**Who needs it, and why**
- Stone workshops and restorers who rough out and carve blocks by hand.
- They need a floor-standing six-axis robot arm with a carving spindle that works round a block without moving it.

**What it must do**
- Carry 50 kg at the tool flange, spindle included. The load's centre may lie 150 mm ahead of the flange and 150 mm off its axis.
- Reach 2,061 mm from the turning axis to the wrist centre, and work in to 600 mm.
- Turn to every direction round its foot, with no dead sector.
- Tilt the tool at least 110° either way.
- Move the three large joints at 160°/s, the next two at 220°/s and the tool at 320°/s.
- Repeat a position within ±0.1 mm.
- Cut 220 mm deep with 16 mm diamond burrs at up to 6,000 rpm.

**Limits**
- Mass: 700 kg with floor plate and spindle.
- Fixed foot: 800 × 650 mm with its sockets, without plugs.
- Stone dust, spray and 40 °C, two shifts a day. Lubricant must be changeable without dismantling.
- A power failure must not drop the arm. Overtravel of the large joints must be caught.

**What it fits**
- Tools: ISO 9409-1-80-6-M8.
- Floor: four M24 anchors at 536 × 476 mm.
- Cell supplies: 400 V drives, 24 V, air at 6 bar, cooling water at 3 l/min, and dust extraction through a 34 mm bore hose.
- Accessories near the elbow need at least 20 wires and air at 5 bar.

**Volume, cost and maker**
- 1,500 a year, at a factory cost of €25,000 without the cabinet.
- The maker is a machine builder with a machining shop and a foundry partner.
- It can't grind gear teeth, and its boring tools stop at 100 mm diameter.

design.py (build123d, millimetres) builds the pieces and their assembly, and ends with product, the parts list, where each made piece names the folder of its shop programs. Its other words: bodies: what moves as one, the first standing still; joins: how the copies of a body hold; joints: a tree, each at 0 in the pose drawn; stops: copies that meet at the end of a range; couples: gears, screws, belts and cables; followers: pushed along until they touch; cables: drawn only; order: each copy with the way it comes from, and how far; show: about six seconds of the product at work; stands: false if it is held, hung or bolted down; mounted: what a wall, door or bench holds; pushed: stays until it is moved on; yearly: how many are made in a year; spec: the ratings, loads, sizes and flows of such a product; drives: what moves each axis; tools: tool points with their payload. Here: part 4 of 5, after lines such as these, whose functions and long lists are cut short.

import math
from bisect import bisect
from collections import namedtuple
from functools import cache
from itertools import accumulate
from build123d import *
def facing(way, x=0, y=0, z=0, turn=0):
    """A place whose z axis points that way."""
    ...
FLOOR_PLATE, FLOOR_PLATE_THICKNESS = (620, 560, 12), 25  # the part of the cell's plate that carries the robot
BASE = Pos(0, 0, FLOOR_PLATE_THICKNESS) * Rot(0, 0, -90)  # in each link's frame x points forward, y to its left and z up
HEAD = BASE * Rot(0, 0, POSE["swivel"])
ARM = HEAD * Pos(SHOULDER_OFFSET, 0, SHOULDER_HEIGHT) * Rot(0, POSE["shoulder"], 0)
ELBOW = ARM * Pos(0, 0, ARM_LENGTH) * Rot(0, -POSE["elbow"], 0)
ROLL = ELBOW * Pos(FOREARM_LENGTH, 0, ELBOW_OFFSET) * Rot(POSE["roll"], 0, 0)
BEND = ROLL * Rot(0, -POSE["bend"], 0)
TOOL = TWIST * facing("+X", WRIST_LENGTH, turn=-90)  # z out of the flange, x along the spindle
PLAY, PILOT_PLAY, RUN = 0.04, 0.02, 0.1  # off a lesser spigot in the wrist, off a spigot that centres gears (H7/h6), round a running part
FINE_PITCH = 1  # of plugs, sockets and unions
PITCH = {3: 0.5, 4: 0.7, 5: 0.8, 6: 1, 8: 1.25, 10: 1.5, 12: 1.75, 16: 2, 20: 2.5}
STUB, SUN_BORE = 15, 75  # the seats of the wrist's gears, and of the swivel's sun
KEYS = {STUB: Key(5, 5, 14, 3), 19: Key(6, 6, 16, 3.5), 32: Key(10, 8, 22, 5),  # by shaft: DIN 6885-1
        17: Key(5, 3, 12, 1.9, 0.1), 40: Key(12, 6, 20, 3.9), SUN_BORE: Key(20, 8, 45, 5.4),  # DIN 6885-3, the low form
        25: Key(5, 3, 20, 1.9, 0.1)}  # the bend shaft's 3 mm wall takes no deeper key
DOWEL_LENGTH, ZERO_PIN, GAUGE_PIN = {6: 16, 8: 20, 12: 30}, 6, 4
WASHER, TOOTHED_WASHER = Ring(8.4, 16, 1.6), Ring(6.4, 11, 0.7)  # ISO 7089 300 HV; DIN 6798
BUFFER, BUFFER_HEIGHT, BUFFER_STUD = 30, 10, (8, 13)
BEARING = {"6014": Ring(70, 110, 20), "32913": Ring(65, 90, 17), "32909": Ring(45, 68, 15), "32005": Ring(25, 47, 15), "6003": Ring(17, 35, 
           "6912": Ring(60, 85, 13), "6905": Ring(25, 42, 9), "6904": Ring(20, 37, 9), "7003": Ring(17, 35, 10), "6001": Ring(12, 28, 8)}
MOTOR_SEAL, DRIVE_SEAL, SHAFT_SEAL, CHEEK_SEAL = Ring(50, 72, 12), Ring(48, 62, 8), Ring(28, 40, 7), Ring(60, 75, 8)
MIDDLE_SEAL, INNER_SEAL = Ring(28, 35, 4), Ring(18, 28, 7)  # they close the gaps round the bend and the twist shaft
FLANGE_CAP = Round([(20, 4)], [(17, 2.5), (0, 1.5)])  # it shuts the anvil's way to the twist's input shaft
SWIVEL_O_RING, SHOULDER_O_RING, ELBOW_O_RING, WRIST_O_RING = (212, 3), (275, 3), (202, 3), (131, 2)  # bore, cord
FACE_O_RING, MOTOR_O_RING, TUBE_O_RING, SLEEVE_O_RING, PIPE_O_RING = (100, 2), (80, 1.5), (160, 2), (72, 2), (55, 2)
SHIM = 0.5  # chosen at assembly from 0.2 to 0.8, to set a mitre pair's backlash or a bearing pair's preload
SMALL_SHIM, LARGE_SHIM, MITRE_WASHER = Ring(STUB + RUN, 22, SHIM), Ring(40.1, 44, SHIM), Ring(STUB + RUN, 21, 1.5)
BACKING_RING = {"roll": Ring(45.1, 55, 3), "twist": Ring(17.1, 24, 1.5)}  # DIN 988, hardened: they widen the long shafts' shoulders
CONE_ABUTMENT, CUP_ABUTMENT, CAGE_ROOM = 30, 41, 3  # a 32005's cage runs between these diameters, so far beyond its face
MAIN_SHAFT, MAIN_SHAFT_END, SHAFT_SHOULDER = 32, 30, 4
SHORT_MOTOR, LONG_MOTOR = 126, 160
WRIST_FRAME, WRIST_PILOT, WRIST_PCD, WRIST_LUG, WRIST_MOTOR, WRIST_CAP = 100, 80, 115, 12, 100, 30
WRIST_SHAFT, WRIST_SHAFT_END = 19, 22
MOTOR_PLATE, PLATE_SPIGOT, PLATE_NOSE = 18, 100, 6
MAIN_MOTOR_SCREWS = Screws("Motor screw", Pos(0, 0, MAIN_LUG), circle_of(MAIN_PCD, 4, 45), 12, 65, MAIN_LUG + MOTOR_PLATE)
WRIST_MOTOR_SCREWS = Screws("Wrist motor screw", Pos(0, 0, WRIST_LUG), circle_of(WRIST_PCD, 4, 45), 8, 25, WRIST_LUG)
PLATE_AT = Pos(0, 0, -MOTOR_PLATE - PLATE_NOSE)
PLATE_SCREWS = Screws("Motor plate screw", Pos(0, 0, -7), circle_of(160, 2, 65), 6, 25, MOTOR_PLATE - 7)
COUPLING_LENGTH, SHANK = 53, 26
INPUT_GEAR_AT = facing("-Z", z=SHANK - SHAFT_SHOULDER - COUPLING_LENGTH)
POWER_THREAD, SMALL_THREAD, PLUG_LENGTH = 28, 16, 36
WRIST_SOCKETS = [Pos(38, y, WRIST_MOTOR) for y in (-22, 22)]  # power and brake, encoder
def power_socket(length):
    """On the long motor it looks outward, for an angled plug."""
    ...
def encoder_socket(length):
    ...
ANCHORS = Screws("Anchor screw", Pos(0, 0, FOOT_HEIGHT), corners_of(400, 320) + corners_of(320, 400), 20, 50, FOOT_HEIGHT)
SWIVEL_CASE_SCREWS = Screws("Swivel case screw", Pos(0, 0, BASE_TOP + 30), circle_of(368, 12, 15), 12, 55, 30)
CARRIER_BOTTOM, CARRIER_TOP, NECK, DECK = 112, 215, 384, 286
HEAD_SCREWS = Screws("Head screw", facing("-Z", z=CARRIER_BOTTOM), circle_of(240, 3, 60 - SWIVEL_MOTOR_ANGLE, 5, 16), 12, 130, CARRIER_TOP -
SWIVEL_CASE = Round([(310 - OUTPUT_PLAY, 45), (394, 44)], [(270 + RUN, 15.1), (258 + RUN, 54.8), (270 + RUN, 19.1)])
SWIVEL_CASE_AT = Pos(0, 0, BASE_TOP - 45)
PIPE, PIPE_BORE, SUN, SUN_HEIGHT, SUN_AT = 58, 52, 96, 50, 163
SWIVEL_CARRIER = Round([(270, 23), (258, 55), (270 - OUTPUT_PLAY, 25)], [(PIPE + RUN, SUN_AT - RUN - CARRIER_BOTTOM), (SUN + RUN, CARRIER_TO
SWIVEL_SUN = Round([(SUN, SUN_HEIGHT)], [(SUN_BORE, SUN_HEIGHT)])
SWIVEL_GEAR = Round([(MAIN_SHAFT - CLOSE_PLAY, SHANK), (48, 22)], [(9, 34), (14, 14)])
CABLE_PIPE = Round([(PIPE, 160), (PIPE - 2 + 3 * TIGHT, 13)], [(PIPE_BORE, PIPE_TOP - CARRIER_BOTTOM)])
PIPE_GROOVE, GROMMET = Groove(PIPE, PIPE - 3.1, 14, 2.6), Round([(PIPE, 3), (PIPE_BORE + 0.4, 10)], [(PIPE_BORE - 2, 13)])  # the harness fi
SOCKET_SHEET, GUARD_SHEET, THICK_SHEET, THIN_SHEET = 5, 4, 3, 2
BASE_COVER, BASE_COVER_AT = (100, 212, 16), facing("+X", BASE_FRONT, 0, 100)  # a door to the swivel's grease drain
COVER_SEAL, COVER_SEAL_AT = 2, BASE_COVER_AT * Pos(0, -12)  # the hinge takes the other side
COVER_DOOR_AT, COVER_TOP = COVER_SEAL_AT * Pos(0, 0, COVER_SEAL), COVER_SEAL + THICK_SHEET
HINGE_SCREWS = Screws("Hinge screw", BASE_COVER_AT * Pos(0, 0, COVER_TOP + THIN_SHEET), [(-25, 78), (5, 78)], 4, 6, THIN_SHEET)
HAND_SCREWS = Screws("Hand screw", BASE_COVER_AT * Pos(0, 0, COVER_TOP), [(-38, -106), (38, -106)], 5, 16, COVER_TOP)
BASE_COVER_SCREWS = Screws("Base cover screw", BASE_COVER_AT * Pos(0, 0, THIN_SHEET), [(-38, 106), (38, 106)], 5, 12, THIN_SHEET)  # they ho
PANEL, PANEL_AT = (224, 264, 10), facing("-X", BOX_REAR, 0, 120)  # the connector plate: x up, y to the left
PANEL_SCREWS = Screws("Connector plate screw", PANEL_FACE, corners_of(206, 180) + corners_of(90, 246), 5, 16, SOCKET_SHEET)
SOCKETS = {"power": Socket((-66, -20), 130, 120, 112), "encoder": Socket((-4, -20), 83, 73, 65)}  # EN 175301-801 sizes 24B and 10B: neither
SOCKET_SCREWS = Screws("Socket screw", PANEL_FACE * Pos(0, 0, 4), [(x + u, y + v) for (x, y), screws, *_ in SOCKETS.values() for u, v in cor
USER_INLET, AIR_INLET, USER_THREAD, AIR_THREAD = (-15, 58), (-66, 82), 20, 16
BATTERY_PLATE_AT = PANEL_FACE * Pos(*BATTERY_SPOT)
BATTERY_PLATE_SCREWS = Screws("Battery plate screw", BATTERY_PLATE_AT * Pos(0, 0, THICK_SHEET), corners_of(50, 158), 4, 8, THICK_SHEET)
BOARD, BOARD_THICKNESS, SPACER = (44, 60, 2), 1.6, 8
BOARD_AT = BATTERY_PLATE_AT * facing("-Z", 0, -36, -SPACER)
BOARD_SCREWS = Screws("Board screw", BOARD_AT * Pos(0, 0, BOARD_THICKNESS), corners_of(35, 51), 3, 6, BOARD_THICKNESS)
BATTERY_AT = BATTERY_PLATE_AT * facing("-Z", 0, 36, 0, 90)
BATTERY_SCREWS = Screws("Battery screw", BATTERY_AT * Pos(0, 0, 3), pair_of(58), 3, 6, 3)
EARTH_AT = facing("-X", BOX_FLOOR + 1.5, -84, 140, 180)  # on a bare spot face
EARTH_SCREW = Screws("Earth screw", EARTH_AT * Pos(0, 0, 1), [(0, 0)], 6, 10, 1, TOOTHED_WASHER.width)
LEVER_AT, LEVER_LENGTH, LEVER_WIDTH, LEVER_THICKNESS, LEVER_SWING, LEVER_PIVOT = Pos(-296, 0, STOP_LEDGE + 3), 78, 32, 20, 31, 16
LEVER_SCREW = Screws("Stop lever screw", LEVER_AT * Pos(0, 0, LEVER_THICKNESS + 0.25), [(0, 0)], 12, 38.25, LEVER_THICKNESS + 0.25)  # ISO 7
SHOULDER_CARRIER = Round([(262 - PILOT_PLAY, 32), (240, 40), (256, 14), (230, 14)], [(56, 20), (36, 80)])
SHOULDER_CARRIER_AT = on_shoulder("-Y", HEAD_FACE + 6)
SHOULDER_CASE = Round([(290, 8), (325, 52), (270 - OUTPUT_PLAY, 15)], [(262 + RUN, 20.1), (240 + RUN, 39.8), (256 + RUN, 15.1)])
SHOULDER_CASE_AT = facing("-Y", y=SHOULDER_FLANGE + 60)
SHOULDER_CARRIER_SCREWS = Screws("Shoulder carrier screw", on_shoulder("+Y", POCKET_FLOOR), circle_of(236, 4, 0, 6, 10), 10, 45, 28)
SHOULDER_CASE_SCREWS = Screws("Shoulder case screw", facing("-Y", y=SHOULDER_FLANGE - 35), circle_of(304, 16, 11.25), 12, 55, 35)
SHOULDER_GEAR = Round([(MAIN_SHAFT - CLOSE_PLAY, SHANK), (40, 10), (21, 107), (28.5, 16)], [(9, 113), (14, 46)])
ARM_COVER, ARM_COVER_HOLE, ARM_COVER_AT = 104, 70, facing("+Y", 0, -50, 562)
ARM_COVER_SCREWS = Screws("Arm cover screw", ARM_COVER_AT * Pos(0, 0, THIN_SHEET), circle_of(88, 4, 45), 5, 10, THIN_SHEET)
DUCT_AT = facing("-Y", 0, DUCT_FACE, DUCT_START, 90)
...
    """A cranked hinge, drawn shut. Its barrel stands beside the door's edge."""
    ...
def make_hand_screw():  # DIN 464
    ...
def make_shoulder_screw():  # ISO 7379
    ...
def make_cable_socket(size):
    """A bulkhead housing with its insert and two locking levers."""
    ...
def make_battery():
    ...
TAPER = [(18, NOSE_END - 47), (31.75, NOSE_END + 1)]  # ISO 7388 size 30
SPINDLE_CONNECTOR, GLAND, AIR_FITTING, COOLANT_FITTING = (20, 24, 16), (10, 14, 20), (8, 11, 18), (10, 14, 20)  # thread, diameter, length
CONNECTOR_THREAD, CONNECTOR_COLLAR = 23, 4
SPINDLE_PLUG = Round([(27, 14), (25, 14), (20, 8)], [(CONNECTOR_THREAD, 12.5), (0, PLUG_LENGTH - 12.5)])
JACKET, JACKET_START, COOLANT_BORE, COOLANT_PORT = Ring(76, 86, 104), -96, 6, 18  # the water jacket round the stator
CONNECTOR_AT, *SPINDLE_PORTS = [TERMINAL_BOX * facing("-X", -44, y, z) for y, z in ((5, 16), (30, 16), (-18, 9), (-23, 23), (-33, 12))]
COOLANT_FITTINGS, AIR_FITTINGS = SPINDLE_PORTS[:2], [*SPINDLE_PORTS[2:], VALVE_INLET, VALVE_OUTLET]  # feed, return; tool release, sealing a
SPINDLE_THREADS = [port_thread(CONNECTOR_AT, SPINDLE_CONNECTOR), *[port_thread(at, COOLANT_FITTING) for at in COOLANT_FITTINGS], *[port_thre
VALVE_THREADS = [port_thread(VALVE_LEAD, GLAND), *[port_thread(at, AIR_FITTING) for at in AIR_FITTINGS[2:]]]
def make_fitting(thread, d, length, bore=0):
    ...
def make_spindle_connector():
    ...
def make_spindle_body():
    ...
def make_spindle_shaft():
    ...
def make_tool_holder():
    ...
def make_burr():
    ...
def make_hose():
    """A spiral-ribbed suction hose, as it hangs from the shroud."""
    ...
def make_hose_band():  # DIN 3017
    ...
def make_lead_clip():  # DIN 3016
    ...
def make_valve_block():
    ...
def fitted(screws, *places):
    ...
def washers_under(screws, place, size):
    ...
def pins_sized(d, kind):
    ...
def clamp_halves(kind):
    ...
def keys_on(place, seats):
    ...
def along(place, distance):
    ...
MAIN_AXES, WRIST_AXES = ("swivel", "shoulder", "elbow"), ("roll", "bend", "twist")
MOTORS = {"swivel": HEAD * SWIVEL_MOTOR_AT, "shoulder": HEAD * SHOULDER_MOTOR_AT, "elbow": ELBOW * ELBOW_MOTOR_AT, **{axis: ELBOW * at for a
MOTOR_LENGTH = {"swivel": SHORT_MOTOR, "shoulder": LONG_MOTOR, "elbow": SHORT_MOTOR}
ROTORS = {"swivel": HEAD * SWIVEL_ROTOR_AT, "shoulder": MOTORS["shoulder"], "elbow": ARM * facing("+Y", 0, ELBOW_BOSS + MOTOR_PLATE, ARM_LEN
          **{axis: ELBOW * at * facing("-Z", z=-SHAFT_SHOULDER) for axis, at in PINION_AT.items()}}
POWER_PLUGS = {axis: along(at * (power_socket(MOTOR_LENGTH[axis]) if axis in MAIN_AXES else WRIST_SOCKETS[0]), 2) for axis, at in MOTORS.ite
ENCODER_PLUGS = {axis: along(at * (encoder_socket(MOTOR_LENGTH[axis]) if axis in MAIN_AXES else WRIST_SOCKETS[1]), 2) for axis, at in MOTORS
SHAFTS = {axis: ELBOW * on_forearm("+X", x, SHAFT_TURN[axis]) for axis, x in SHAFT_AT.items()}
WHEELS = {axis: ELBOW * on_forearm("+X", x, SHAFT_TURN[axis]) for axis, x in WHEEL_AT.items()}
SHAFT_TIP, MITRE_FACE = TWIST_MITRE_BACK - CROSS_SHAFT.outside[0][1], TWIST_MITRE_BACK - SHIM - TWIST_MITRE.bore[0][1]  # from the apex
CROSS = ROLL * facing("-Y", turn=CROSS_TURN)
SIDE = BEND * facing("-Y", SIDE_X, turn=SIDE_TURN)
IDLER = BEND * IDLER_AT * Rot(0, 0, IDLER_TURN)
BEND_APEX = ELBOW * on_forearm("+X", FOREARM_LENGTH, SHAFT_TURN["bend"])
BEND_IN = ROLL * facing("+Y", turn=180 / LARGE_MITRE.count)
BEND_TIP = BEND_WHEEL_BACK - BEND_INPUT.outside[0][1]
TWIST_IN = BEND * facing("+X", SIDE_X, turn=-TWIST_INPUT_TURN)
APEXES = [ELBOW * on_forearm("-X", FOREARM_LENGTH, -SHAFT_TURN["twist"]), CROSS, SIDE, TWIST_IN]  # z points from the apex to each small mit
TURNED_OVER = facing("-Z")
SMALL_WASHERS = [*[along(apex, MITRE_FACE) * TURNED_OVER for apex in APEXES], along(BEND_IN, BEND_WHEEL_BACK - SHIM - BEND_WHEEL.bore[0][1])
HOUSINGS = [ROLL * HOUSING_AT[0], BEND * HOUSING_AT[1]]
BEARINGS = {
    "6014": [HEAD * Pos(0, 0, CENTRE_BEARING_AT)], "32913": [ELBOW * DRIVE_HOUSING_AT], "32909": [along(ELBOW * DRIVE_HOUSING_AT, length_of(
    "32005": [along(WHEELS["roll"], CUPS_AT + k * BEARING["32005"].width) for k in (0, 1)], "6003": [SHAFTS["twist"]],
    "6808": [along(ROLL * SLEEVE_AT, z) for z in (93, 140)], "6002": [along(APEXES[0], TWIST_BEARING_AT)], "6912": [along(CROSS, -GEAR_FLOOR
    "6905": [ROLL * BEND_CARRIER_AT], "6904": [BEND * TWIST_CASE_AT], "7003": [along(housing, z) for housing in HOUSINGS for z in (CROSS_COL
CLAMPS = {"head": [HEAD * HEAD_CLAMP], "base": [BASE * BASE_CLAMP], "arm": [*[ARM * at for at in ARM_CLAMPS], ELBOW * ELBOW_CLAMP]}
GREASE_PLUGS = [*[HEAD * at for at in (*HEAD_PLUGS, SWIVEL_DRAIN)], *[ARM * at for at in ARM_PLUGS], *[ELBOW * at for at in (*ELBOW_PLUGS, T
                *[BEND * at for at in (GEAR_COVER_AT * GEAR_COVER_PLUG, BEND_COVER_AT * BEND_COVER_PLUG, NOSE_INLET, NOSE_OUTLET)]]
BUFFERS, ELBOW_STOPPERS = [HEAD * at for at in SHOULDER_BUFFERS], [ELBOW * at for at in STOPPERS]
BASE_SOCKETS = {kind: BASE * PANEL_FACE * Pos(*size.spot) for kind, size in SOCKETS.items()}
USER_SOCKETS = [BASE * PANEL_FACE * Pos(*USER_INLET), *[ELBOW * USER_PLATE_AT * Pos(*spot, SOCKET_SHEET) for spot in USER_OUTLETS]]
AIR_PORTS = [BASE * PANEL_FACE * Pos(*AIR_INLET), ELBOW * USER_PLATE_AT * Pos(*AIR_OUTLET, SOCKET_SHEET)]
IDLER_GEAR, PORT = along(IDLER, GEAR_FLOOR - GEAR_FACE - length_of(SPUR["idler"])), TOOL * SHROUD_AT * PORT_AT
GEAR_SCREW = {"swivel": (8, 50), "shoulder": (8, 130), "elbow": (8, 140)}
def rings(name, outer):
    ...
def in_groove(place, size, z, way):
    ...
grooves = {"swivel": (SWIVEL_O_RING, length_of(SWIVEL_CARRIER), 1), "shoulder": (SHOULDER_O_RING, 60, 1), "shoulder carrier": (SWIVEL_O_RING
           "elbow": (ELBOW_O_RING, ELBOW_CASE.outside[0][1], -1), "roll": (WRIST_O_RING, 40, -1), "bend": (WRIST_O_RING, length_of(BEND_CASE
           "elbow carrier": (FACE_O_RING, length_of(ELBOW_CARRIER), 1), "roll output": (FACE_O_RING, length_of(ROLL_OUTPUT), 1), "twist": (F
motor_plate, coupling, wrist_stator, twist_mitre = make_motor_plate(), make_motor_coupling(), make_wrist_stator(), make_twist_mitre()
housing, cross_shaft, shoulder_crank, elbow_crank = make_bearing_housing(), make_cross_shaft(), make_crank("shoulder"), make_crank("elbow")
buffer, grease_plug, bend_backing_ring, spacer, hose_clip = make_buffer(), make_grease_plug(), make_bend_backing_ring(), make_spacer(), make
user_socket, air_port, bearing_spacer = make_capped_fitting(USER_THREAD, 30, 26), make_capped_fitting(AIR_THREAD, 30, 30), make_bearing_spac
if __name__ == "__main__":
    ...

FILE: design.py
    assembly = Compound(children=[
        along(BASE, -FLOOR_PLATE_THICKNESS) * make_floor_plate(),  # Floor plate-1
        BASE * make_base(),  # Base-1
        BASE * PANEL_AT * make_connector_plate(),  # Connector plate-1
        BASE * BATTERY_PLATE_AT * make_battery_plate(),  # Battery plate-1

        BASE * BOARD_AT * make_battery_board(),  # Battery board-1
        BASE * BATTERY_AT * make_battery(),  # Battery-1
        *[BASE * BOARD_AT * Pos(*point, -SPACER) * spacer for point in BOARD_SCREWS.points],  # Board spacer
        BASE_SOCKETS["power"] * make_cable_socket(SOCKETS["power"]),  # Cable socket-1
        BASE_SOCKETS["encoder"] * make_cable_socket(SOCKETS["encoder"]),  # Encoder socket-1
        BASE * EARTH_AT * make_earth_lug(),  # Earth lug-1
        *washers_under(EARTH_SCREW, BASE, TOOTHED_WASHER),  # Toothed washer
        BASE * BRACKET_AT * make_clamp_bracket(),  # Clamp bracket-1
        BASE * LEVER_AT * make_stop_lever(),  # Stop lever-1
        BASE * LEVER_SCREW.at * make_shoulder_screw(),  # Stop lever screw-1
        *[place * buffer for place in BUFFERS],  # Stop buffer
        BASE * COVER_DOOR_AT * make_base_cover(),  # Base cover-1
        BASE * COVER_SEAL_AT * make_cover_seal(),  # Cover seal-1
        BASE * BASE_COVER_AT * make_cover_hinge(),  # Cover hinge-1
        *[BASE * HAND_SCREWS.at * Pos(*point) * make_hand_screw() for point in HAND_SCREWS.points],  # Hand screw
        BASE * SWIVEL_CASE_AT * make_reducer_part(SWIVEL_CASE, "Swivel case"),  # Swivel case-1
        HEAD * Pos(0, 0, CARRIER_BOTTOM) * make_reducer_part(SWIVEL_CARRIER, "Swivel carrier", grooves["swivel"]),  # Swivel carrier-1
        HEAD * Pos(0, 0, SUN_AT) * make_reducer_part(SWIVEL_SUN, keyed=True),  # Swivel sun-1
        HEAD * Pos(0, 0, SUN_AT + 1) * make_centre_gear(),  # Centre gear-1
        HEAD * make_head(),  # Head-1
        HEAD * Pos(0, 0, CARRIER_BOTTOM) * make_cable_pipe(),  # Cable pipe-1
        *[HEAD * facing(way, z=CARRIER_BOTTOM + z) * Pos(0, 0, -3) * make_reducer_part(GROMMET) for way, z in (("+Z", 0), ("-Z", length_of(CABLE_PIPE)))],  # Pipe grommet
        *[MOTORS[axis] * PLATE_AT * motor_plate for axis in MAIN_AXES],  # Motor plate
        *[along(MOTORS[axis], -SHAFT_SHOULDER) * TURNED_OVER * make_lip_seal(MOTOR_SEAL) for axis in MAIN_AXES],  # Motor seal
        *[along(ROTORS[axis], -SHAFT_SHOULDER - COUPLING_LENGTH) * coupling for axis in MAIN_AXES],  # Motor coupling
        MOTORS["swivel"] * make_main_stator(SHORT_MOTOR),  # Swivel motor-1
        MOTORS["shoulder"] * make_main_stator(LONG_MOTOR),  # Shoulder motor-1
        MOTORS["elbow"] * make_main_stator(SHORT_MOTOR),  # Elbow motor-1
        ROTORS["swivel"] * make_rotor(SHORT_MOTOR, MAIN_SHAFT, MAIN_SHAFT_END, 96, 8),  # Swivel rotor-1
        ROTORS["shoulder"] * make_rotor(LONG_MOTOR, MAIN_SHAFT, MAIN_SHAFT_END, 96, 8),  # Shoulder rotor-1
        ROTORS["elbow"] * make_rotor(SHORT_MOTOR, MAIN_SHAFT, MAIN_SHAFT_END, 96, 8),  # Elbow rotor-1
        ROTORS["swivel"] * INPUT_GEAR_AT * make_swivel_input_gear(),  # Swivel input gear-1
        ROTORS["shoulder"] * INPUT_GEAR_AT * make_shoulder_input_gear(),  # Shoulder input gear-1
        ROTORS["elbow"] * INPUT_GEAR_AT * make_elbow_input_gear(),  # Elbow input gear-1
        along(ROTORS["swivel"] * INPUT_GEAR_AT, SWIVEL_GEAR.bore[0][1]) * make_screw(*GEAR_SCREW["swivel"]),  # Swivel gear screw-1
        along(ROTORS["shoulder"] * INPUT_GEAR_AT, SHOULDER_GEAR.bore[0][1]) * make_screw(*GEAR_SCREW["shoulder"]),  # Shoulder gear screw-1
        along(ROTORS["elbow"] * INPUT_GEAR_AT, ELBOW_GEAR.bore[0][1]) * make_screw(*GEAR_SCREW["elbow"]),  # Elbow gear screw-1
        *[key for axis in MAIN_AXES for key in keys_on(ROTORS[axis] * INPUT_GEAR_AT, SHANK_KEY)],  # Large key
        *keys_on(HEAD * Pos(0, 0, SUN_AT + 1), CENTRE_KEY),  # Sun key
        *keys_on(SHAFTS["roll"], SHAFT_KEYS["roll"]),  # Roll key
        HEAD * SHOULDER_CARRIER_AT * make_carrier("shoulder", SHOULDER_CARRIER, "Shoulder carrier", grooves["shoulder carrier"]),  # Shoulder carrier-1
        *[place * shoulder_crank for place in CRANKS["shoulder"]],  # Shoulder crank
        *[place * make_cycloid_disc("shoulder") for place in throws("shoulder")],  # Shoulder disc
        ARM * SHOULDER_CASE_AT * make_pin_case("shoulder", SHOULDER_CASE, "Shoulder case", grooves["shoulder"]),  # Shoulder case-1
        ARM * make_lower_arm(),  # Lower arm-1
        ARM * ARM_COVER_AT * make_arm_cover(),  # Arm cover-1
        ARM * DUCT_AT * make_harness_cover(),  # Harness cover-1
        ARM * ELBOW_CARRIER_AT * make_carrier("elbow", ELBOW_CARRIER, "Elbow carrier", grooves["elbow carrier"]),  # Elbow carrier-1
        *[place * elbow_crank for place in CRANKS["elbow"]],  # Elbow crank
        *[place * make_cycloid_disc("elbow") for place in throws("elbow")],  # Elbow disc
        ELBOW * ELBOW_CASE_AT * make_pin_case("elbow", ELBOW_CASE, "Elbow case", grooves["elbow"]),  # Elbow case-1
        ELBOW * make_elbow_casing(),  # Elbow casing-1
        ELBOW * USER_PLATE_AT * make_user_plate(),  # User plate-1
        ELBOW * GUARD_AT * make_plug_guard(),  # Plug guard-1
        *[place * make_reducer_part(STOPPER) for place in ELBOW_STOPPERS],  # Elbow stopper
        *[MOTORS[axis] * wrist_stator for axis in WRIST_AXES],  # Wrist motor
        *[ROTORS[axis] * make_rotor(WRIST_MOTOR, WRIST_SHAFT, WRIST_SHAFT_END, 50, 6) for axis in WRIST_AXES],  # Wrist rotor
        ELBOW * PINION_AT["roll"] * make_pinion("roll"),  # Roll pinion-1
        ELBOW * PINION_AT["bend"] * make_pinion("bend"),  # Bend pinion-1
        ELBOW * PINION_AT["twist"] * make_pinion("twist"),  # Twist pinion-1
        *[along(ELBOW * at, PINION_HUB) * make_ring(PINION_WASHER) for at in PINION_AT.values()],  # Pinion washer
        *[along(ELBOW * at, PINION_HUB + PINION_WASHER.width) * make_screw(6, 16) for at in PINION_AT.values()],  # Pinion screw
        WHEELS["roll"] * make_wheel("roll"),  # Roll wheel-1
        WHEELS["bend"] * make_wheel("bend"),  # Bend wheel-1
        WHEELS["twist"] * make_wheel("twist"),  # Twist wheel-1
        SHAFTS["roll"] * make_shaft("roll"),  # Roll shaft-1
        SHAFTS["bend"] * make_shaft("bend"),  # Bend shaft-1
        SHAFTS["twist"] * make_shaft("twist"),  # Twist shaft-1
        along(BEARINGS["32909"][0], BEARING["32909"].width) * make_ring(BACKING_RING["roll"]),  # Roll backing ring-1
        *[along(BEARINGS["32005"][0], z) * bend_backing_ring for z in (2 * BEARING["32005"].width, -CAGE_ROOM)],  # Bend backing ring
        along(WHEELS["twist"], length_of(WHEEL["twist"])) * make_ring(BACKING_RING["twist"]),  # Twist backing ring-1
        ELBOW * DRIVE_HOUSING_AT * make_drive_housing(),  # Drive housing-1
        along(WHEELS["roll"], CUP_GROOVE.start) * make_circlip(CUP_GROOVE, 6.4),  # Cup circlip-1
        along(WHEELS["roll"], CUP_SHIM_AT) * make_cup_shim(),  # Cup shim-1
        along(WHEELS["roll"], length_of(WHEEL["roll"])) * make_ring(LARGE_SHIM),  # Large shim-1
        along(ROLL * SLEEVE_AT, length_of(SLEEVE)) * make_ring(LARGE_SHIM),  # Large shim-2
        *[along(apex, back - SHIM) * make_ring(SMALL_SHIM) for apex, back in [*[(apex, TWIST_MITRE_BACK) for apex in APEXES], (BEND_IN, BEND_WHEEL_BACK)]],  # Small shim
        ELBOW * TUBE_AT * make_forearm_tube(),  # Forearm tube-1
        along(ELBOW * TUBE_AT, DRIVE_SEAL_AT) * TURNED_OVER * make_lip_seal(DRIVE_SEAL),  # Drive seal-1
        along(ELBOW * TUBE_AT, FRONT_SEAL_AT) * make_lip_seal(DRIVE_SEAL),  # Drive seal-2
        *pins_sized(12, "dowel"),  # Base dowel
        *pins_sized(12, "diamond pin"),  # Base diamond pin
        *pins_sized(8, "diamond pin"),  # Large diamond pin
        *pins_sized(6, "dowel"),  # Small dowel
        *pins_sized(6, "diamond pin"),  # Small diamond pin
        ELBOW * ROLL_CASE_AT * make_reducer_part(ROLL_CASE, "Roll case", grooves["roll"]),  # Roll case-1
        ELBOW * ROLL_INPUT_AT * make_reducer_part(ROLL_INPUT, keyed=True),  # Roll input-1
        ROLL * ROLL_OUTPUT_AT * make_reducer_part(ROLL_OUTPUT, "Roll output", grooves["roll output"]),  # Roll output-1
        ROLL * facing("-X", SLEEVE_START - 4) * make_lip_seal(SHAFT_SEAL),  # Shaft seal-1
        along(SHAFTS["roll"], length_of(SHAFT["roll"])) * TURNED_OVER * make_lip_seal(MIDDLE_SEAL),  # Middle seal-1
        ROLL * SLEEVE_AT * make_wrist_sleeve(),  # Wrist sleeve-1
        ROLL * make_wrist_base(),  # Wrist base-1
        BEND_APEX * make_bend_mitre_pinion(),  # Bend mitre pinion-1
        along(BEARINGS["6808"][0], BEARING["6808"].width) * make_pinion_spacer(),  # Pinion spacer-1
        along(BEND_APEX, BEND_PINION.bore[0][1] - BEND_PINION_BACK) * make_lip_seal(INNER_SEAL),  # Inner seal-1
        along(BEND_APEX, PINION_GROOVE.start) * make_circlip(PINION_GROOVE, 5.1),  # Pinion circlip-1
        along(APEXES[0], TWIST_MITRE_BACK) * make_ring(MITRE_WASHER),  # Mitre washer-1
        BEARINGS["6808"][0] * TURNED_OVER * make_lock_nut(),  # Lock nut-1
        BEND_IN * TURNED_OVER * make_bend_mitre_wheel(),  # Bend mitre wheel-1
        *[apex * TURNED_OVER * twist_mitre for apex in APEXES],  # Twist mitre
        *[place * make_ring(SMALL_WASHER) for place in SMALL_WASHERS],  # End washer
        *[along(place, SMALL_WASHER.width) * make_screw(5, 12) for place in SMALL_WASHERS],  # End screw
        *keys_on(SHAFTS["bend"], SHAFT_KEYS["bend"]),  # Middle key
        *keys_on(SHAFTS["twist"], SHAFT_KEYS["twist"][:1]),  # Twist wheel key
        *keys_on(SHAFTS["twist"], SHAFT_KEYS["twist"][1:]),  # Small key
        *[key for place in (CROSS, SIDE) for key in keys_on(along(place, SHAFT_TIP), CROSS_KEYS)],  # Small key
        *[key for place in (along(BEND_IN, BEND_TIP), along(TWIST_IN, SHAFT_TIP)) for key in keys_on(place, CROSS_KEYS[:1])],  # Small key
        *[place * housing for place in HOUSINGS],  # Bearing housing
        *[along(place, HOUSING.bore[0][1]) * bearing_spacer for place in HOUSINGS],  # Bearing spacer
        *[along(place, SHAFT_TIP) * cross_shaft for place in (CROSS, SIDE)],  # Cross shaft
        along(CROSS, -GEAR_FACE - length_of(SPUR["cross"])) * make_spur_gear("cross"),  # Cross gear-1
        IDLER_GEAR * make_spur_gear("idler"),  # Idler gear-1
        along(IDLER_GEAR, IDLER_GROOVE.start + RUN) * make_circlip(IDLER_GROOVE, 4.4),  # Idler circlip-1
        along(SIDE, -GEAR_FACE - length_of(SPUR["side"])) * make_spur_gear("side"),  # Side gear-1
        along(IDLER, -IDLER_POST.outside[0][1]) * make_idler_post(),  # Idler post-1
        along(BEND * IDLER_SCREW.at, -IDLER_WASHER.width) * make_ring(IDLER_WASHER),  # Idler washer-1
        along(CROSS, CHEEK_GAP - SMALL_SIDE) * make_lip_seal(CHEEK_SEAL),  # Cheek seal-1
        ROLL * BEND_CARRIER_AT * make_carrier("bend", BEND_CARRIER, "Bend carrier"),  # Bend carrier-1
        along(BEND_IN, BEND_TIP) * make_eccentric_shaft("bend", BEND_INPUT, along(BEND_IN, BEND_TIP)),  # Bend input-1
        *[place * make_cycloid_disc("bend") for place in throws("bend")],  # Bend disc
        BEND * BEND_CASE_AT * make_pin_case("bend", BEND_CASE, "Bend case", grooves["bend"]),  # Bend case-1
        BEND * make_wrist_body(),  # Wrist body-1
        BEND * BEND_COVER_AT * make_bend_cover(),  # Bend cover-1
        BEND * GEAR_COVER_AT * make_gear_cover(),  # Gear cover-1
        BEND * TWIST_CASE_AT * make_pin_case("twist", TWIST_CASE, "Twist case", grooves["twist"]),  # Twist case-1
        along(TWIST_IN, SHAFT_TIP) * make_eccentric_shaft("twist", TWIST_INPUT, along(TWIST_IN, SHAFT_TIP)),  # Twist input-1
        *[place * make_cycloid_disc("twist") for place in throws("twist")],  # Twist disc
        TOOL * TWIST_OUTPUT_AT * make_carrier("twist", TWIST_OUTPUT, "Twist output"),  # Twist output-1
        along(TOOL, -TWIST_OUTPUT.bore[-1][1] - length_of(FLANGE_CAP)) * make_reducer_part(FLANGE_CAP),  # Flange cap-1
        in_groove(HEAD * Pos(0, 0, CARRIER_BOTTOM), *grooves["swivel"]),  # Carrier O-ring-1
        in_groove(HEAD * SHOULDER_CARRIER_AT, *grooves["shoulder carrier"]),  # Carrier O-ring-2
        in_groove(ARM * SHOULDER_CASE_AT, *grooves["shoulder"]),  # Shoulder O-ring-1
        in_groove(ELBOW * ELBOW_CASE_AT, *grooves["elbow"]),  # Elbow O-ring-1
        in_groove(ELBOW * ROLL_CASE_AT, *grooves["roll"]),  # Wrist O-ring-1
        in_groove(BEND * BEND_CASE_AT, *grooves["bend"]),  # Wrist O-ring-2
        *[in_groove(MOTORS[axis], FACE_O_RING, -MOTOR_PLATE, 1) for axis in MAIN_AXES],  # Face O-ring
        in_groove(ARM * ELBOW_CARRIER_AT, *grooves["elbow carrier"]),  # Face O-ring-4
        in_groove(ROLL * ROLL_OUTPUT_AT, *grooves["roll output"]),  # Face O-ring-5
        in_groove(BEND * TWIST_CASE_AT, *grooves["twist"]),  # Face O-ring-6
        *[in_groove(MOTORS[axis], MOTOR_O_RING, 0, 1) for axis in WRIST_AXES],  # Motor O-ring
        in_groove(ELBOW * TUBE_AT, TUBE_O_RING, 0, 1),  # Tube O-ring-1
        in_groove(ROLL * facing("-X", WRIST_BASE_START), SLEEVE_O_RING, 0, 1),  # Sleeve O-ring-1
        along(HEAD, CARRIER_BOTTOM + PIPE_GROOVE.start + PIPE_GROOVE.width / 2) * make_o_ring(PIPE_O_RING),  # Pipe O-ring-1
        *rings("6014", False),  # Bearing 6014 inner
        *rings("6014", True),  # Bearing 6014 outer
        *rings("32913", False),  # Bearing 32913 inner
        *rings("32913", True),  # Bearing 32913 outer
        *rings("32909", False),  # Bearing 32909 inner
        *rings("32909", True),  # Bearing 32909 outer
        *rings("32005", False),  # Bearing 32005 inner
        *rings("32005", True),  # Bearing 32005 outer
        *rings("6003", False),  # Bearing 6003 inner
        *rings("6003", True),  # Bearing 6003 outer
        *rings("6808", False),  # Bearing 6808 inner
        *rings("6808", True),  # Bearing 6808 outer
        *rings("6002", False),  # Bearing 6002 inner
        *rings("6002", True),  # Bearing 6002 outer
        *rings("6912", False),  # Bearing 6912 inner
        *rings("6912", True),  # Bearing 6912 outer
        *rings("6905", False),  # Bearing 6905 inner
        *rings("6905", True),  # Bearing 6905 outer
        *rings("6904", False),  # Bearing 6904 inner
        *rings("6904", True),  # Bearing 6904 outer
        *rings("7003", False),  # Bearing 7003 inner
        *rings("7003", True),  # Bearing 7003 outer
        *rings("6001", False),  # Bearing 6001 inner
        *rings("6001", True),  # Bearing 6001 outer
        *[POWER_PLUGS[axis] * make_plug(POWER_THREAD) for axis in ("swivel", "elbow")],  # Power plug
        POWER_PLUGS["shoulder"] * make_angled_plug(),  # Shoulder power plug-1
        *[POWER_PLUGS[axis] * make_plug(SMALL_THREAD) for axis in WRIST_AXES],  # Wrist power plug
        *[place * make_plug(SMALL_THREAD) for place in ENCODER_PLUGS.values()],  # Encoder plug
        *[place * user_socket for place in USER_SOCKETS],  # User socket
        *[place * air_port for place in AIR_PORTS],  # Air port
        *[along(place, -SOCKET_SHEET) * make_panel_nut(USER_THREAD) for place in USER_SOCKETS],  # Socket nut
        *[along(place, -SOCKET_SHEET) * make_panel_nut(AIR_THREAD) for place in AIR_PORTS],  # Union nut
        *clamp_halves("base"),  # Base clamp
        *clamp_halves("head"),  # Head clamp
        *clamp_halves("arm"),  # Harness clamp
        *[place * grease_plug for place in GREASE_PLUGS],  # Grease plug
        TOOL * make_spindle_plate(),  # Spindle plate-1
        TOOL * make_spindle_body(),  # Spindle body-1
        TOOL * SPINDLE_AT * make_spindle_shaft(),  # Spindle shaft-1
        TOOL * SPINDLE_AT * make_tool_holder(),  # Tool holder-1
        TOOL * SPINDLE_AT * make_burr(),  # Burr-1
        TOOL * SHROUD_AT * make_dust_shroud(),  # Dust shroud-1
        *[TOOL * SHROUD_AT * at * make_screw(8, 20, True) for at in SHROUD_SCREWS],  # Shroud set screw
        PORT * make_hose_nipple(),  # Hose nipple-1
        along(PORT, 16) * make_hose_band(),  # Hose band-1
        TOOL * make_hose(),  # Dust hose-1
        TOOL * SHELF_AT * make_hose_shelf(),  # Hose shelf-1
        *[TOOL * SHELF_AT * Pos(*spot, SHELF_THICKNESS) * hose_clip for spot in HOSE_CLIPS],  # Hose clip
        TOOL * VALVE_AT * make_valve_block(),  # Valve block-1
        TOOL * VALVE_COVER_AT * make_valve_cover(),  # Valve cover-1
        TOOL * CONNECTOR_AT * make_spindle_connector(),  # Spindle connector-1
        along(TOOL * CONNECTOR_AT, CONNECTOR_COLLAR) * make_reducer_part(SPINDLE_PLUG),  # Spindle plug-1

        TOOL * LEAD_CLIP_AT * make_lead_clip(),  # Lead clip-1
        *[TOOL * at * make_fitting(*COOLANT_FITTING, COOLANT_BORE) for at in COOLANT_FITTINGS],  # Coolant fitting
        TOOL * VALVE_LEAD * make_fitting(*GLAND),  # Cable gland-1
        *[TOOL * at * make_fitting(*AIR_FITTING) for at in AIR_FITTINGS],  # Air fitting
        *washers_under(TUBE_SCREWS, ELBOW, WASHER),  # Hard washer
        *washers_under(WRIST_SCREWS, ROLL, WASHER),  # Hard washer
        *fitted(ANCHORS, BASE),  # Anchor screw
        *fitted(SWIVEL_CASE_SCREWS, BASE),  # Swivel case screw
        *fitted(PANEL_SCREWS, BASE),  # Connector plate screw
        *fitted(SOCKET_SCREWS, BASE),  # Socket screw
        *fitted(BATTERY_PLATE_SCREWS, BASE),  # Battery plate screw
        *fitted(BOARD_SCREWS, BASE),  # Board screw
        *fitted(BATTERY_SCREWS, BASE),  # Battery screw
        *fitted(EARTH_SCREW, BASE),  # Earth screw
        *fitted(BASE_COVER_SCREWS, BASE),  # Base cover screw
        *fitted(HINGE_SCREWS, BASE),  # Hinge screw
        *fitted(HEAD_SCREWS, HEAD),  # Head screw
        *fitted(MAIN_MOTOR_SCREWS, *[MOTORS[axis] for axis in MAIN_AXES]),  # Motor screw
        *fitted(SHOULDER_CARRIER_SCREWS, HEAD),  # Shoulder carrier screw
        *fitted(SHOULDER_CASE_SCREWS, ARM),  # Shoulder case screw
        *fitted(ARM_COVER_SCREWS, ARM),  # Arm cover screw
        *fitted(DUCT_SCREWS, ARM),  # Harness cover screw
        *fitted(CLAMP_SCREWS, *CLAMPS["arm"]),  # Clamp screw
        *fitted(LONG_CLAMP_SCREWS, *CLAMPS["head"], *CLAMPS["base"]),  # Long clamp screw
        *fitted(BRACKET_SCREWS, BASE),  # Clamp bracket screw
        *fitted(PLATE_SCREWS, *[MOTORS[axis] for axis in MAIN_AXES]),  # Motor plate screw
        *fitted(ARM_SCREWS, ARM),  # Elbow carrier screw
        *fitted(ELBOW_CASE_SCREWS, ELBOW),  # Elbow case screw
        *fitted(USER_PLATE_SCREWS, ELBOW),  # User plate screw
        *fitted(USER_EARTH_SCREW, ELBOW),  # User earth screw
        *fitted(GUARD_SCREWS, ELBOW),  # Guard screw
        *fitted(STOPPER_SCREW, *ELBOW_STOPPERS),  # Stopper screw
        *fitted(WRIST_MOTOR_SCREWS, *[MOTORS[axis] for axis in WRIST_AXES]),  # Wrist motor screw
        *fitted(DRIVE_HOUSING_SCREWS, ELBOW),  # Drive housing screw
        *fitted(TUBE_SCREWS, ELBOW),  # Forearm screw
        *fitted(ROLL_CASE_SCREWS, ELBOW),  # Roll case screw
        *fitted(WRIST_SCREWS, ROLL),  # Wrist screw
        *fitted(HOUSING_SCREWS, *HOUSINGS),  # Housing screw
        *fitted(BEND_CARRIER_SCREWS, ROLL),  # Bend carrier screw
        *fitted(BEND_CASE_SCREWS, BEND),  # Bend case screw
        *fitted(IDLER_SCREW, BEND),  # Idler screw
        *fitted(GEAR_COVER_SCREWS, BEND),  # Gear cover screw
        *fitted(TWIST_CASE_SCREWS, BEND),  # Twist case screw
        *fitted(TOOL_SCREWS, TOOL),  # Tool screw
        *fitted(SPINDLE_SCREWS, TOOL),  # Spindle screw
        *fitted(SHELF_SCREWS, TOOL),  # Shelf screw
        *fitted(CLIP_SCREWS, TOOL),  # Hose clip screw
        *[fitted(VALVE_SCREWS._replace(washer=under), TOOL)[k] for k, under in enumerate((0, 0, LEAD_CLIP_FOOT, 0))],  # Valve screw
    ])


# ---------------------------------------------------------------- the product's lists
def at(place, x=0, y=0, z=0):
    return [round(v, 3) for v in (place * Pos(x, y, z)).position]


def way(place, x=0, y=0, z=1):
    return [round(v, 6) for v in ((place * Pos(x, y, z)).position - place.position).normalized()]


def each(name, *numbers):
    return [f"{name}-{number}" for number in numbers]


def ones(*names):
    return [f"{name}-1" for name in names]


def screws_of(*patterns, place=0):
    return [f"{screws.name}-{place * len(screws.points) + k + 1}" for screws in patterns for k in range(len(screws.points))]


PIN_NAME = {6: "Small", 8: "Large", 12: "Base"}


def dowels_of(joint):
    d = DOWELS[joint].d
    alike = lambda points: [name for name, dowels in DOWELS.items() if dowels.d == d for _ in dowels.points[points]]
    return [f"{PIN_NAME[d]} {kind}-{k}" for kind, points in PIN_POINTS.items() for k, name in enumerate(alike(points), 1) if name == joint]


def dowels_on(link):
    return [copy for joint, dowels in DOWELS.items() if dowels.link == link for copy in dowels_of(joint)]


def ring_of(name, side, *numbers):
    return each(f"Bearing {name} {side}", *numbers or [1])


def thread(place, d, pitch, length, male=False):
    return {"male": male, "d": d, "pitch": pitch, "from": at(place), "to": at(place, z=-length)}


def threads_of(*patterns):
    return [thread(holes.at * Pos(*point), holes.d, pitch_of(holes), holes.depth) for holes in patterns if "tapped" in holes.kind for point in holes.points]


BLUE, BLACK, STEEL = "#1646c0 paint", "#17181a paint", "steel"
GEAR_STEEL, SHAFT_STEEL, SHEET_STEEL, CAST_ALLOY, WROUGHT_ALLOY = "case-hardening steel 16MnCr5", "steel C45", "steel DC01", "aluminium A356", "aluminium 6061-T6"
PLATE_STEEL, HARD_ALLOY = "mild steel S235", "aluminium 7075-T6"
MADE = [
    (PLATE_STEEL, STEEL, ["Floor plate"]), ("cast iron", BLUE, ["Base"]), ("ductile iron", BLUE, ["Head", "Lower arm"]),
    (CAST_ALLOY, BLUE, ["Elbow casing", "Forearm tube", "Wrist base", "Wrist body", "Gear cover", "Harness cover"]), (WROUGHT_ALLOY, BLUE, ["Bend cover", "Motor plate"]),
    (GEAR_STEEL, STEEL, ["Swivel input gear", "Shoulder input gear", "Elbow input gear", "Centre gear", "Motor coupling", "Roll pinion", "Bend pinion", "Twist pinion", "Roll wheel", "Bend wheel",
                         "Twist wheel", "Bend mitre pinion", "Bend mitre wheel", "Twist mitre", "Cross gear", "Idler gear", "Side gear"]),
    (SHAFT_STEEL, STEEL, ["Roll shaft", "Bend shaft", "Twist shaft", "Cross shaft", "Bearing housing", "Bearing spacer", "Idler post", "Cable pipe"]),
    (HARD_ALLOY, BLUE, ["Wrist sleeve"]), (HARD_ALLOY, "aluminium", ["Drive housing"]), ("structural steel S355", "zinc steel", ["Stop lever", "Clamp bracket"]),
    (SHEET_STEEL, BLUE, ["Base cover", "Arm cover"]), (PLATE_STEEL, BLUE, ["User plate"]), (PLATE_STEEL, "zinc steel", ["Connector plate"]),
    (SHEET_STEEL, "zinc steel", ["Battery plate"]), ("structural steel S355", BLACK, ["Plug guard"]),
    (WROUGHT_ALLOY, "aluminium", ["Spindle plate", "Hose shelf", "Hose nipple", "Dust shroud"]), ("aluminium 5052-H32", "aluminium", ["Valve cover"]), ("FR4", "green plastic", ["Battery board"]),
    (SHAFT_STEEL, STEEL, ["Pinion spacer", "Bend backing ring", "Cup shim"])]
ALL_SCREWS = [
    ANCHORS, SWIVEL_CASE_SCREWS, PANEL_SCREWS, SOCKET_SCREWS, BATTERY_PLATE_SCREWS, BOARD_SCREWS, BATTERY_SCREWS, BASE_COVER_SCREWS, HEAD_SCREWS, MAIN_MOTOR_SCREWS, SHOULDER_CARRIER_SCREWS,
    SHOULDER_CASE_SCREWS, ARM_COVER_SCREWS, DUCT_SCREWS, CLAMP_SCREWS, ARM_SCREWS, ELBOW_CASE_SCREWS, USER_PLATE_SCREWS, GUARD_SCREWS, STOPPER_SCREW, WRIST_MOTOR_SCREWS, DRIVE_HOUSING_SCREWS,
    TUBE_SCREWS, ROLL_CASE_SCREWS, WRIST_SCREWS, HOUSING_SCREWS, BEND_CARRIER_SCREWS, BEND_CASE_SCREWS, IDLER_SCREW, GEAR_COVER_SCREWS, TWIST_CASE_SCREWS, TOOL_SCREWS,
    SPINDLE_SCREWS, SHELF_SCREWS, CLIP_SCREWS, VALVE_SCREWS, EARTH_SCREW, LONG_CLAMP_SCREWS, BRACKET_SCREWS, PLATE_SCREWS, USER_EARTH_SCREW, HINGE_SCREWS]
RATIO = {"swivel": 27, "roll": 40, "twist": TWIST_STAGE.pins - 1}
REDUCERS = {  # part: grams
    "hollow cycloidal reducer size 200, ratio 27, 1960 N m, with main bearings and seal": {"Swivel case": 24000, "Swivel carrier": 29000, "Swivel sun": 1080},
    "cycloidal reducer size 320, 40 pins, 3136 N m, with main bearings and seal": {"Shoulder case": 15000, "Shoulder carrier": 21500, "Shoulder crank": 1000, "Shoulder disc": 2300},
    "cycloidal reducer size 160, 40 pins, 1600 N m, with main bearings and seal": {"Elbow case": 8000, "Elbow carrier": 10000, "Elbow crank": 700, "Elbow disc": 1000},
    "hollow cycloidal reducer size 25, ratio 40, 290 N m, with main bearings and seal": {"Roll case": 2800, "Roll output": 3900, "Roll input": 280},
    "cycloidal reducer size 25, ratio 40, 290 N m, with main bearings and seal": {"Bend case": 1700, "Bend carrier": 1900, "Bend input": 320, "Bend disc": 520},
    "cycloidal reducer size 20, ratio 51, 190 N m, with cross roller bearing, seal and ISO 9409 flange": {"Twist case": 1650, "Twist output": 1100, "Twist input": 150, "Twist disc": 350}}
SERVOS = {  # name, grams of the case and of the rotor
    "swivel": ("AC servo motor 400 V 3 kW 18.6 N m with 24 V brake and absolute encoder", 15000, 5000),
    "shoulder": ("AC servo motor 400 V 3.7 kW 23.5 N m with 24 V brake and absolute encoder", 18500, 6500),
    "elbow": ("AC servo motor 400 V 2 kW 11.5 N m with 24 V brake and absolute encoder", 13000, 4500),
    "wrist": ("AC servo motor 400 V 0.9 kW 2.9 N m with 24 V brake, absolute encoder and shaft seal", 4300, 1000)}
ELECTRO_SPINDLE = "spindle motor 380 V 4 kW 24000 rpm, ISO 30, water-cooled, with thermal switch and earth terminal"
BEARING_KIND = {"32913": "tapered roller bearing", "32909": "tapered roller bearing", "32005": "tapered roller bearing", "7003": "angular contact ball bearing"}
BEARING_SUFFIX = {"6808": "-2RS", "6002": " C3"}


def bought(name, finish, material, grams=None, threads=()):
    return {"bought": name, "finish": finish, "material": material, **({"grams": grams} if grams else {}), **({"threads": threads} if threads else {})}


def socket_threads(*sockets):
    return [thread(along(place, 14), d, FINE_PITCH, 12, True) for place, d in sockets]


def piece_list():
    pieces = {name: {"folder": name.lower().replace(" ", "_"), "material": material, "finish": finish} for material, finish, names in MADE for name in names}
    sizes = [(screws.name, screws.size, screws.length) for screws in ALL_SCREWS]
    for name, size, length in [*sizes, *[(f"{axis.title()} gear screw", *size) for axis, size in GEAR_SCREW.items()], ("Pinion screw", 6, 16), ("End screw", 5, 12)]:
        pieces[name] = {"bought": f"ISO4762 M{size}x{length}"}
    for screws in (SWIVEL_CASE_SCREWS, BASE_COVER_SCREWS, SHOULDER_CARRIER_SCREWS, SHOULDER_CASE_SCREWS, ARM_COVER_SCREWS, ARM_SCREWS, ELBOW_CASE_SCREWS, USER_PLATE_SCREWS,
                   TUBE_SCREWS, ROLL_CASE_SCREWS, WRIST_SCREWS, BEND_CASE_SCREWS, GEAR_COVER_SCREWS, TWIST_CASE_SCREWS):
        pieces[screws.name]["finish"] = BLUE  # painted with the arm
    for unit, parts in REDUCERS.items():
        for name, grams in parts.items():
            pieces[name] = bought(unit, BLUE if "case" in name or "output" in name else STEEL, "steel", grams, threads_of(*REDUCER_HOLES.get(name, ())))
    for axis, (unit, case, rotor) in SERVOS.items():
        main = axis in MAIN_AXES
        sockets = [(power_socket(MOTOR_LENGTH[axis]), POWER_THREAD), (encoder_socket(MOTOR_LENGTH[axis]), SMALL_THREAD)] if main else [(place, SMALL_THREAD) for place in WRIST_SOCKETS]
        pieces[f"{axis.title()} motor"] = bought(unit, BLACK, "steel", case, socket_threads(*sockets))
        pieces[f"{axis.title()} rotor"] = bought(unit, STEEL, "steel", rotor, threads_of(end_thread(8, -MAIN_SHAFT_END, "-Z") if main else end_thread(6, -WRIST_SHAFT_END, "-Z")))
    for name, size in BEARING.items():
        for side in ("inner", "outer"):
            pieces[f"Bearing {name} {side}"] = bought("{} {} {}x{}x{}".format(BEARING_KIND.get(name, "ball bearing"), name + BEARING_SUFFIX.get(name, ""), *size), STEEL, "bearing steel 100Cr6")
    for name, size in (("Motor seal", MOTOR_SEAL), ("Drive seal", DRIVE_SEAL), ("Shaft seal", SHAFT_SEAL), ("Cheek seal", CHEEK_SEAL), ("Inner seal", INNER_SEAL)):
        pieces[name] = bought("lip seal DIN 3760 {}x{}x{} FKM".format(*size), "black rubber", "rubber FKM")
    for name, size in (("Carrier O-ring", SWIVEL_O_RING), ("Shoulder O-ring", SHOULDER_O_RING), ("Elbow O-ring", ELBOW_O_RING), ("Wrist O-ring", WRIST_O_RING), ("Face O-ring", FACE_O_RING),
                       ("Motor O-ring", MOTOR_O_RING), ("Tube O-ring", TUBE_O_RING), ("Sleeve O-ring", SLEEVE_O_RING), ("Pipe O-ring", PIPE_O_RING)):
        pieces[name] = {"bought": "ORING {}x{}".format(*size), "material": "rubber NBR"}
    for name, size in (("Pinion washer", PINION_WASHER), ("End washer", SMALL_WASHER), ("Idler washer", IDLER_WASHER)):
        pieces[name] = bought("thick washer {}x{}x{}".format(*size), "zinc steel", "steel")
    for name, size in (("Small shim", SMALL_SHIM), ("Large shim", LARGE_SHIM)):
        pieces[name] = bought("shim washer {:.0f}x{:.0f}x{}".format(*size), STEEL, "steel")
    for name, groove in (("Cup circlip", CUP_GROOVE), ("Idler circlip", IDLER_GROOVE), ("Pinion circlip", PINION_GROOVE)):
        pieces[name] = bought(f"circlip DIN 472 {groove.seat}x{groove.width - RUN:g}", "blackened steel", "spring steel") | {"flexible": True}
    for name, d in (("Socket nut", USER_THREAD), ("Union nut", AIR_THREAD)):
        pieces[name] = bought(f"panel lock nut M{d}x{FINE_PITCH}", "brass", "brass", threads=[thread(Pos(), d, FINE_PITCH, 3)])
    for name, size in (("Sun key", KEYS[SUN_BORE]), ("Roll key", KEYS[40]), ("Large key", KEYS[MAIN_SHAFT]), ("Middle key", KEYS[25]), ("Twist wheel key", KEYS[17]), ("Small key", KEYS[STUB])):
        pieces[name] = bought("parallel key DIN 6885 {}x{}x{}".format(*size), STEEL, SHAFT_STEEL)
    for name, size in (("Roll backing ring", BACKING_RING["roll"]), ("Twist backing ring", BACKING_RING["twist"]), ("Mitre washer", MITRE_WASHER)):
        pieces[name] = bought("hardened support washer DIN 988 {:.0f}x{}x{}".format(*size), STEEL, "spring steel")
    for name, kind in (("Base clamp", "base"), ("Head clamp", "head"), ("Harness clamp", "arm")):
        pieces[name] = bought(f"half of a cable clamp DIN 3015-1, {CLAMP[kind].bore} mm", "black plastic", "PP")
    for name, kind, (d, _, _) in (("Coolant fitting", "push-in water fitting M{}x1 with sealing ring and hexagon socket, for 8 mm tube", COOLANT_FITTING), ("Cable gland", "cable gland M{}x1 for 3 to 6 mm", GLAND),
                                  ("Air fitting", "push-in fitting M{}x1 for 6 mm tube", AIR_FITTING)):
        pieces[name] = bought(kind.format(d), "nickel", "brass", threads=[thread(Pos(), d, FINE_PITCH, 6, True)])
    for d, name in PIN_NAME.items():
        pieces[f"{name} diamond pin"] = bought(f"hardened diamond locating pin {d}x{DOWEL_LENGTH[d]}, shank u6", STEEL, "bearing steel 100Cr6")
    for d in (dowels.d for dowels in DOWELS.values() if dowels.points[PIN_POINTS["dowel"]]):
        pieces[f"{PIN_NAME[d]} dowel"] = {"bought": f"ISO2338 {d}x{DOWEL_LENGTH[d]}"}
    for screws in (MAIN_MOTOR_SCREWS, SPINDLE_SCREWS, VALVE_SCREWS, USER_EARTH_SCREW):
        pieces[screws.name]["finish"] = "zinc steel"
    pieces["Bend mitre pinion"]["threads"] = [thread(facing("-Z", z=-BEND_PINION_BACK), *LOCK_NUT_THREAD, BEND_PINION.outside[0][1], True)]
    plug = lambda d: [thread(TURNED_OVER, d, FINE_PITCH, 12)]
    return pieces | {
        "Hard washer": {"bought": "ISO7089 M8", "finish": BLUE}, "Shroud set screw": {"bought": "ISO4026 M8x20"},
        "Toothed washer": bought("toothed lock washer DIN 6798 A 6.4", "zinc steel", "spring steel"),
        "Stop lever screw": bought("shoulder screw ISO 7379 16x20, M12", "blackened steel", "steel", threads=[thread(Pos(0, 0, -LEVER_SCREW.grip), 12, PITCH[12], 18, True)]),
        "Stop buffer": bought("stop buffer 30x10, polyurethane on a steel disc with M8 stud", "black plastic", "steel", 25, [thread(Pos(), 8, PITCH[8], BUFFER_STUD[1], True)]),
        "Middle seal": bought("low-section lip seal G {}x{}x{} NBR".format(*MIDDLE_SEAL), "black rubber", "rubber NBR"),
        "Flange cap": bought("sealing cap VK {}x{} FKM".format(*FLANGE_CAP.outside[0]), "black rubber", "rubber FKM"),
        "Lock nut": bought("slotted lock nut GUK M35x1.5 with nylon insert", "zinc steel", "steel", threads=[thread(TURNED_OVER, *LOCK_NUT_THREAD, LOCK_NUT.width)]),
        "Grease plug": bought("taper screw plug DIN 906 M10x1", "zinc steel", "steel", threads=[thread(Pos(0, 0, 2), 10, FINE_PITCH, 8, True)]),
        "Power plug": bought("keyed round motor plug M28, 6 poles, 630 V 52 A", "black plastic", "aluminium", 70, plug(POWER_THREAD)),
        "Shoulder power plug": bought("keyed angled motor plug M28, 6 poles, 630 V 52 A, for cores of 6 mm2 and a 15 mm lead", "black plastic", "aluminium", 110, plug(POWER_THREAD)),
        "Wrist power plug": bought("keyed round motor plug M16, 6 poles, 630 V 16 A", "black plastic", "aluminium", 25, plug(SMALL_THREAD)),
        "Encoder plug": bought("keyed round signal plug M16, 8 poles", "black plastic", "aluminium", 25, plug(SMALL_THREAD)),
        "Spindle connector": bought("keyed round hybrid socket M23, IP67, 4 poles of 630 V 20 A and 5 signal poles", "nickel", "brass", 50,
                                    [thread(Pos(), SPINDLE_CONNECTOR[0], FINE_PITCH, 6, True), thread(Pos(0, 0, SPINDLE_CONNECTOR[2]), CONNECTOR_THREAD, FINE_PITCH, 12, True)]),
        "Spindle plug": bought("keyed round hybrid plug M23, IP67, 630 V 20 A, with a gland for 9 to 14 mm", "nickel", "brass", 90, plug(CONNECTOR_THREAD)),
        "Lead clip": bought(f"rubber-lined cable clamp DIN 3016, {SPINDLE_LEAD} mm", "stainless steel", "steel"),
        "User socket": bought("round panel socket M20x1, 24 poles, with cap", "black plastic", "aluminium", 45, [thread(Pos(), USER_THREAD, FINE_PITCH, 10, True)]),
        "Air port": bought("air bulkhead union M16x1 for 8 mm tube, with cap", "#d8323c plastic", "brass", 60, [thread(Pos(), AIR_THREAD, FINE_PITCH, 10, True)]),
        "Cable socket": bought("heavy-duty bulkhead socket size 24B with levers and six modules, 500 V: 4 poles of 70 A, 6 of 40 A, 6 of 16 A, 20 of 10 A and earth", "grey paint", "aluminium", 450),
        "Encoder socket": bought("heavy-duty bulkhead socket size 10B with levers, coding pins and a signal insert of 42 gilt poles", "grey paint", "aluminium", 200),
        "Pipe grommet": bought(f"cable grommet for a {PIPE_BORE} mm bore", "black rubber", "rubber NBR"),
        "Earth lug": bought("ring terminal DIN 46234 for M6 and 6 mm2", "zinc steel", "copper"),
        "Hose band": bought("worm-drive hose clip DIN 3017, 32 to 50 mm", "stainless steel", "stainless steel 304"),
        "Cover seal": bought("self-adhesive flat seal 212x100x2 NBR, cut to drawing", "black rubber", "rubber NBR"),
        "Cover hinge": bought("cranked hinge 90 mm for a 5 mm step", "stainless steel", "stainless steel 304"),
        "Hand screw": bought("knurled screw DIN 464 M5x16", "zinc steel", "steel", threads=[thread(Pos(), HAND_SCREWS.size, PITCH[5], HAND_SCREWS.length, True)]),
        "Elbow stopper": bought("stop buffer 30x42, polyurethane on a steel bush", "black plastic", "steel", 90),
        "Battery": bought("backup battery pack 3.6 V 5 Ah in a plastic case, with fuse, leads and plug", "black plastic", "ABS", 45),
        "Board spacer": bought("hexagon spacer M3x8, male and female", "brass", "brass", threads=[thread(Pos(), 3, PITCH[3], 3, True), thread(Pos(0, 0, SPACER), 3, PITCH[3], 6)]),
        "Spindle body": bought(ELECTRO_SPINDLE, BLACK, "aluminium", 8000, threads_of(*SPINDLE_THREADS)),
        "Spindle shaft": bought(ELECTRO_SPINDLE, STEEL, "steel", 3200, [thread(Pos(0, 0, TAPER[0][1]), 12, PITCH[12], 22)]),
        "Tool holder": bought("shrink chuck ISO 30 for 16 mm, with slinger disc", "stainless steel", "steel", threads=[thread(Pos(0, 0, TAPER[0][1]), 12, PITCH[12], 20, True)]),  # a thread for pull stud and drawbar
        "Burr": bought("diamond-plated steel stone burr 16x290", "stainless steel", "steel"),
        "Dust hose": bought("ribbed suction hose 34 mm bore", "#dfe0e8 plastic", "TPU", 260),
        "Hose clip": bought("hose clip 42 mm with M4 boss", "stainless steel", "steel", threads=[thread(TURNED_OVER, 4, PITCH[4], 5)]),
        "Valve block": bought("solenoid valve block 24 V 2 W, one 3/2 valve", "aluminium", "aluminium", 700, threads_of(*holes_in(VALVE_AT, *VALVE_THREADS)))}


def input_group(axis, k):
    return [*ones(f"{axis} rotor", f"{axis} input gear", f"{axis} gear screw"), f"Motor coupling-{k}", f"Large key-{k}"]


def end_fixing(*numbers):
    """Washers and screws at a shaft's ends; the first end has the mitre gear and its shim."""
    return each("End washer", *numbers) + each("End screw", *numbers) + each("Small shim", numbers[0])


TUBE_WASHERS, WRIST_WASHERS = each("Hard washer", *range(1, 17)), each("Hard washer", *range(17, 29))
BODIES = {
    "base": ones("Base"),
    "stop lever": ones("Stop lever"),
    "head": [*ones("Head", "Swivel carrier", "Cable pipe", "Swivel motor", "Shoulder motor", "Shoulder carrier", "Pipe O-ring", "Power plug", "Shoulder power plug"), *ring_of("6014", "outer"), *each("Grease plug", 1, 2, 3),
             *[copy for name in ("Motor plate", "Motor seal", "Carrier O-ring", "Encoder plug", "Head clamp", "Stop buffer", "Face O-ring", "Pipe grommet") for copy in each(name, 1, 2)],
             *screws_of(HEAD_SCREWS, SHOULDER_CARRIER_SCREWS, MAIN_MOTOR_SCREWS, PLATE_SCREWS, LONG_CLAMP_SCREWS), *screws_of(MAIN_MOTOR_SCREWS, PLATE_SCREWS, place=1), *dowels_on("head")],
    "lower arm": [*ones("Lower arm", "Shoulder case", "Shoulder O-ring", "Arm cover", "Harness cover", "Elbow carrier"), *each("Harness clamp", 1, 2, 3, 4), *each("Grease plug", 4, 5), "Face O-ring-4",
                  *screws_of(SHOULDER_CASE_SCREWS, ARM_COVER_SCREWS, DUCT_SCREWS, ARM_SCREWS), *each("Clamp screw", 1, 2, 3, 4), *dowels_on("lower arm")],
    "forearm": [*ones("Elbow casing", "Elbow case", "Elbow O-ring", "Elbow motor", "User plate", "Plug guard", "Drive housing", "Forearm tube", "Roll case", "Wrist O-ring"),
                *each("Drive seal", 1, 2), *each("Elbow stopper", 1, 2), *each("Stopper screw", 1, 2), *TUBE_WASHERS, *dowels_on("forearm"),
                "Tube O-ring-1", "Face O-ring-3", *each("Motor O-ring", 1, 2, 3), *each("Harness clamp", 5, 6), *each("Socket nut", 2, 3), "Union nut-2", *ring_of("32913", "outer"),
                "Motor plate-3", "Motor seal-3", "Power plug-2", "Air port-2", *each("User socket", 2, 3), *each("Grease plug", 6, 7, 8, 9, 10), *each("Encoder plug", 3, 4, 5, 6),
                *each("Wrist motor", 1, 2, 3), *each("Wrist power plug", 1, 2, 3), *ring_of("32909", "outer"), *ring_of("6003", "outer"), *screws_of(MAIN_MOTOR_SCREWS, PLATE_SCREWS, CLAMP_SCREWS, place=2),
                *screws_of(ELBOW_CASE_SCREWS, USER_PLATE_SCREWS, USER_EARTH_SCREW, GUARD_SCREWS, DRIVE_HOUSING_SCREWS, TUBE_SCREWS, ROLL_CASE_SCREWS), *each("Wrist motor screw", *range(1, 13))],
    "wrist base": [*ones("Wrist base", "Roll output", "Shaft seal", "Wrist sleeve", "Bearing housing", "Bend carrier", "Sleeve O-ring"), "Face O-ring-5", *ring_of("6808", "outer", 1, 2), *ring_of("7003", "outer", 1, 2),
                   *ring_of("6912", "inner"), *ring_of("6905", "outer"), *screws_of(WRIST_SCREWS, HOUSING_SCREWS, BEND_CARRIER_SCREWS), *WRIST_WASHERS, *dowels_on("wrist base")],
    "wrist body": [*ones("Wrist body", "Bend case", "Bend cover", "Gear cover", "Cheek seal", "Idler post", "Idler washer", "Twist case"), "Bearing housing-2", "Wrist O-ring-2", "Face O-ring-6", *each("Grease plug", 11, 12, 13, 14),
                   *ring_of("6912", "outer"), *ring_of("7003", "outer", 3, 4), *ring_of("6001", "inner"), *ring_of("6904", "outer"),
                   *screws_of(BEND_CASE_SCREWS, IDLER_SCREW, GEAR_COVER_SCREWS, TWIST_CASE_SCREWS), *screws_of(HOUSING_SCREWS, place=1), *dowels_on("wrist body")],
    "flange": [*ones("Twist output", "Spindle plate", "Spindle body", "Dust shroud", "Hose nipple", "Dust hose", "Hose band", "Hose shelf", "Valve block", "Valve cover", "Spindle connector"), *dowels_on("flange"),
               *ones("Flange cap", "Spindle plug", "Lead clip", "Cable gland"),
               *each("Hose clip", 1, 2), *each("Shroud set screw", 1, 2), *each("Coolant fitting", 1, 2), *each("Air fitting", 1, 2, 3, 4), *screws_of(TOOL_SCREWS, SPINDLE_SCREWS, SHELF_SCREWS, CLIP_SCREWS, VALVE_SCREWS)],
    "spindle": ones("Spindle shaft", "Tool holder", "Burr"),
    "centre gear": [*ones("Centre gear", "Swivel sun", "Sun key"), *ring_of("6014", "inner")],
    **{f"{axis} rotor": input_group(axis.title(), k) for k, axis in enumerate(MAIN_AXES, 1)},
    **{f"{axis} crank {k}": each(f"{axis.title()} crank", k) for axis in MAIN_AXES[1:] for k in (1, 2, 3)},
    **{f"{axis} rotor": [f"Wrist rotor-{k}", f"{axis.title()} pinion-1", f"Pinion washer-{k}", f"Pinion screw-{k}"] for k, axis in enumerate(WRIST_AXES, 1)},
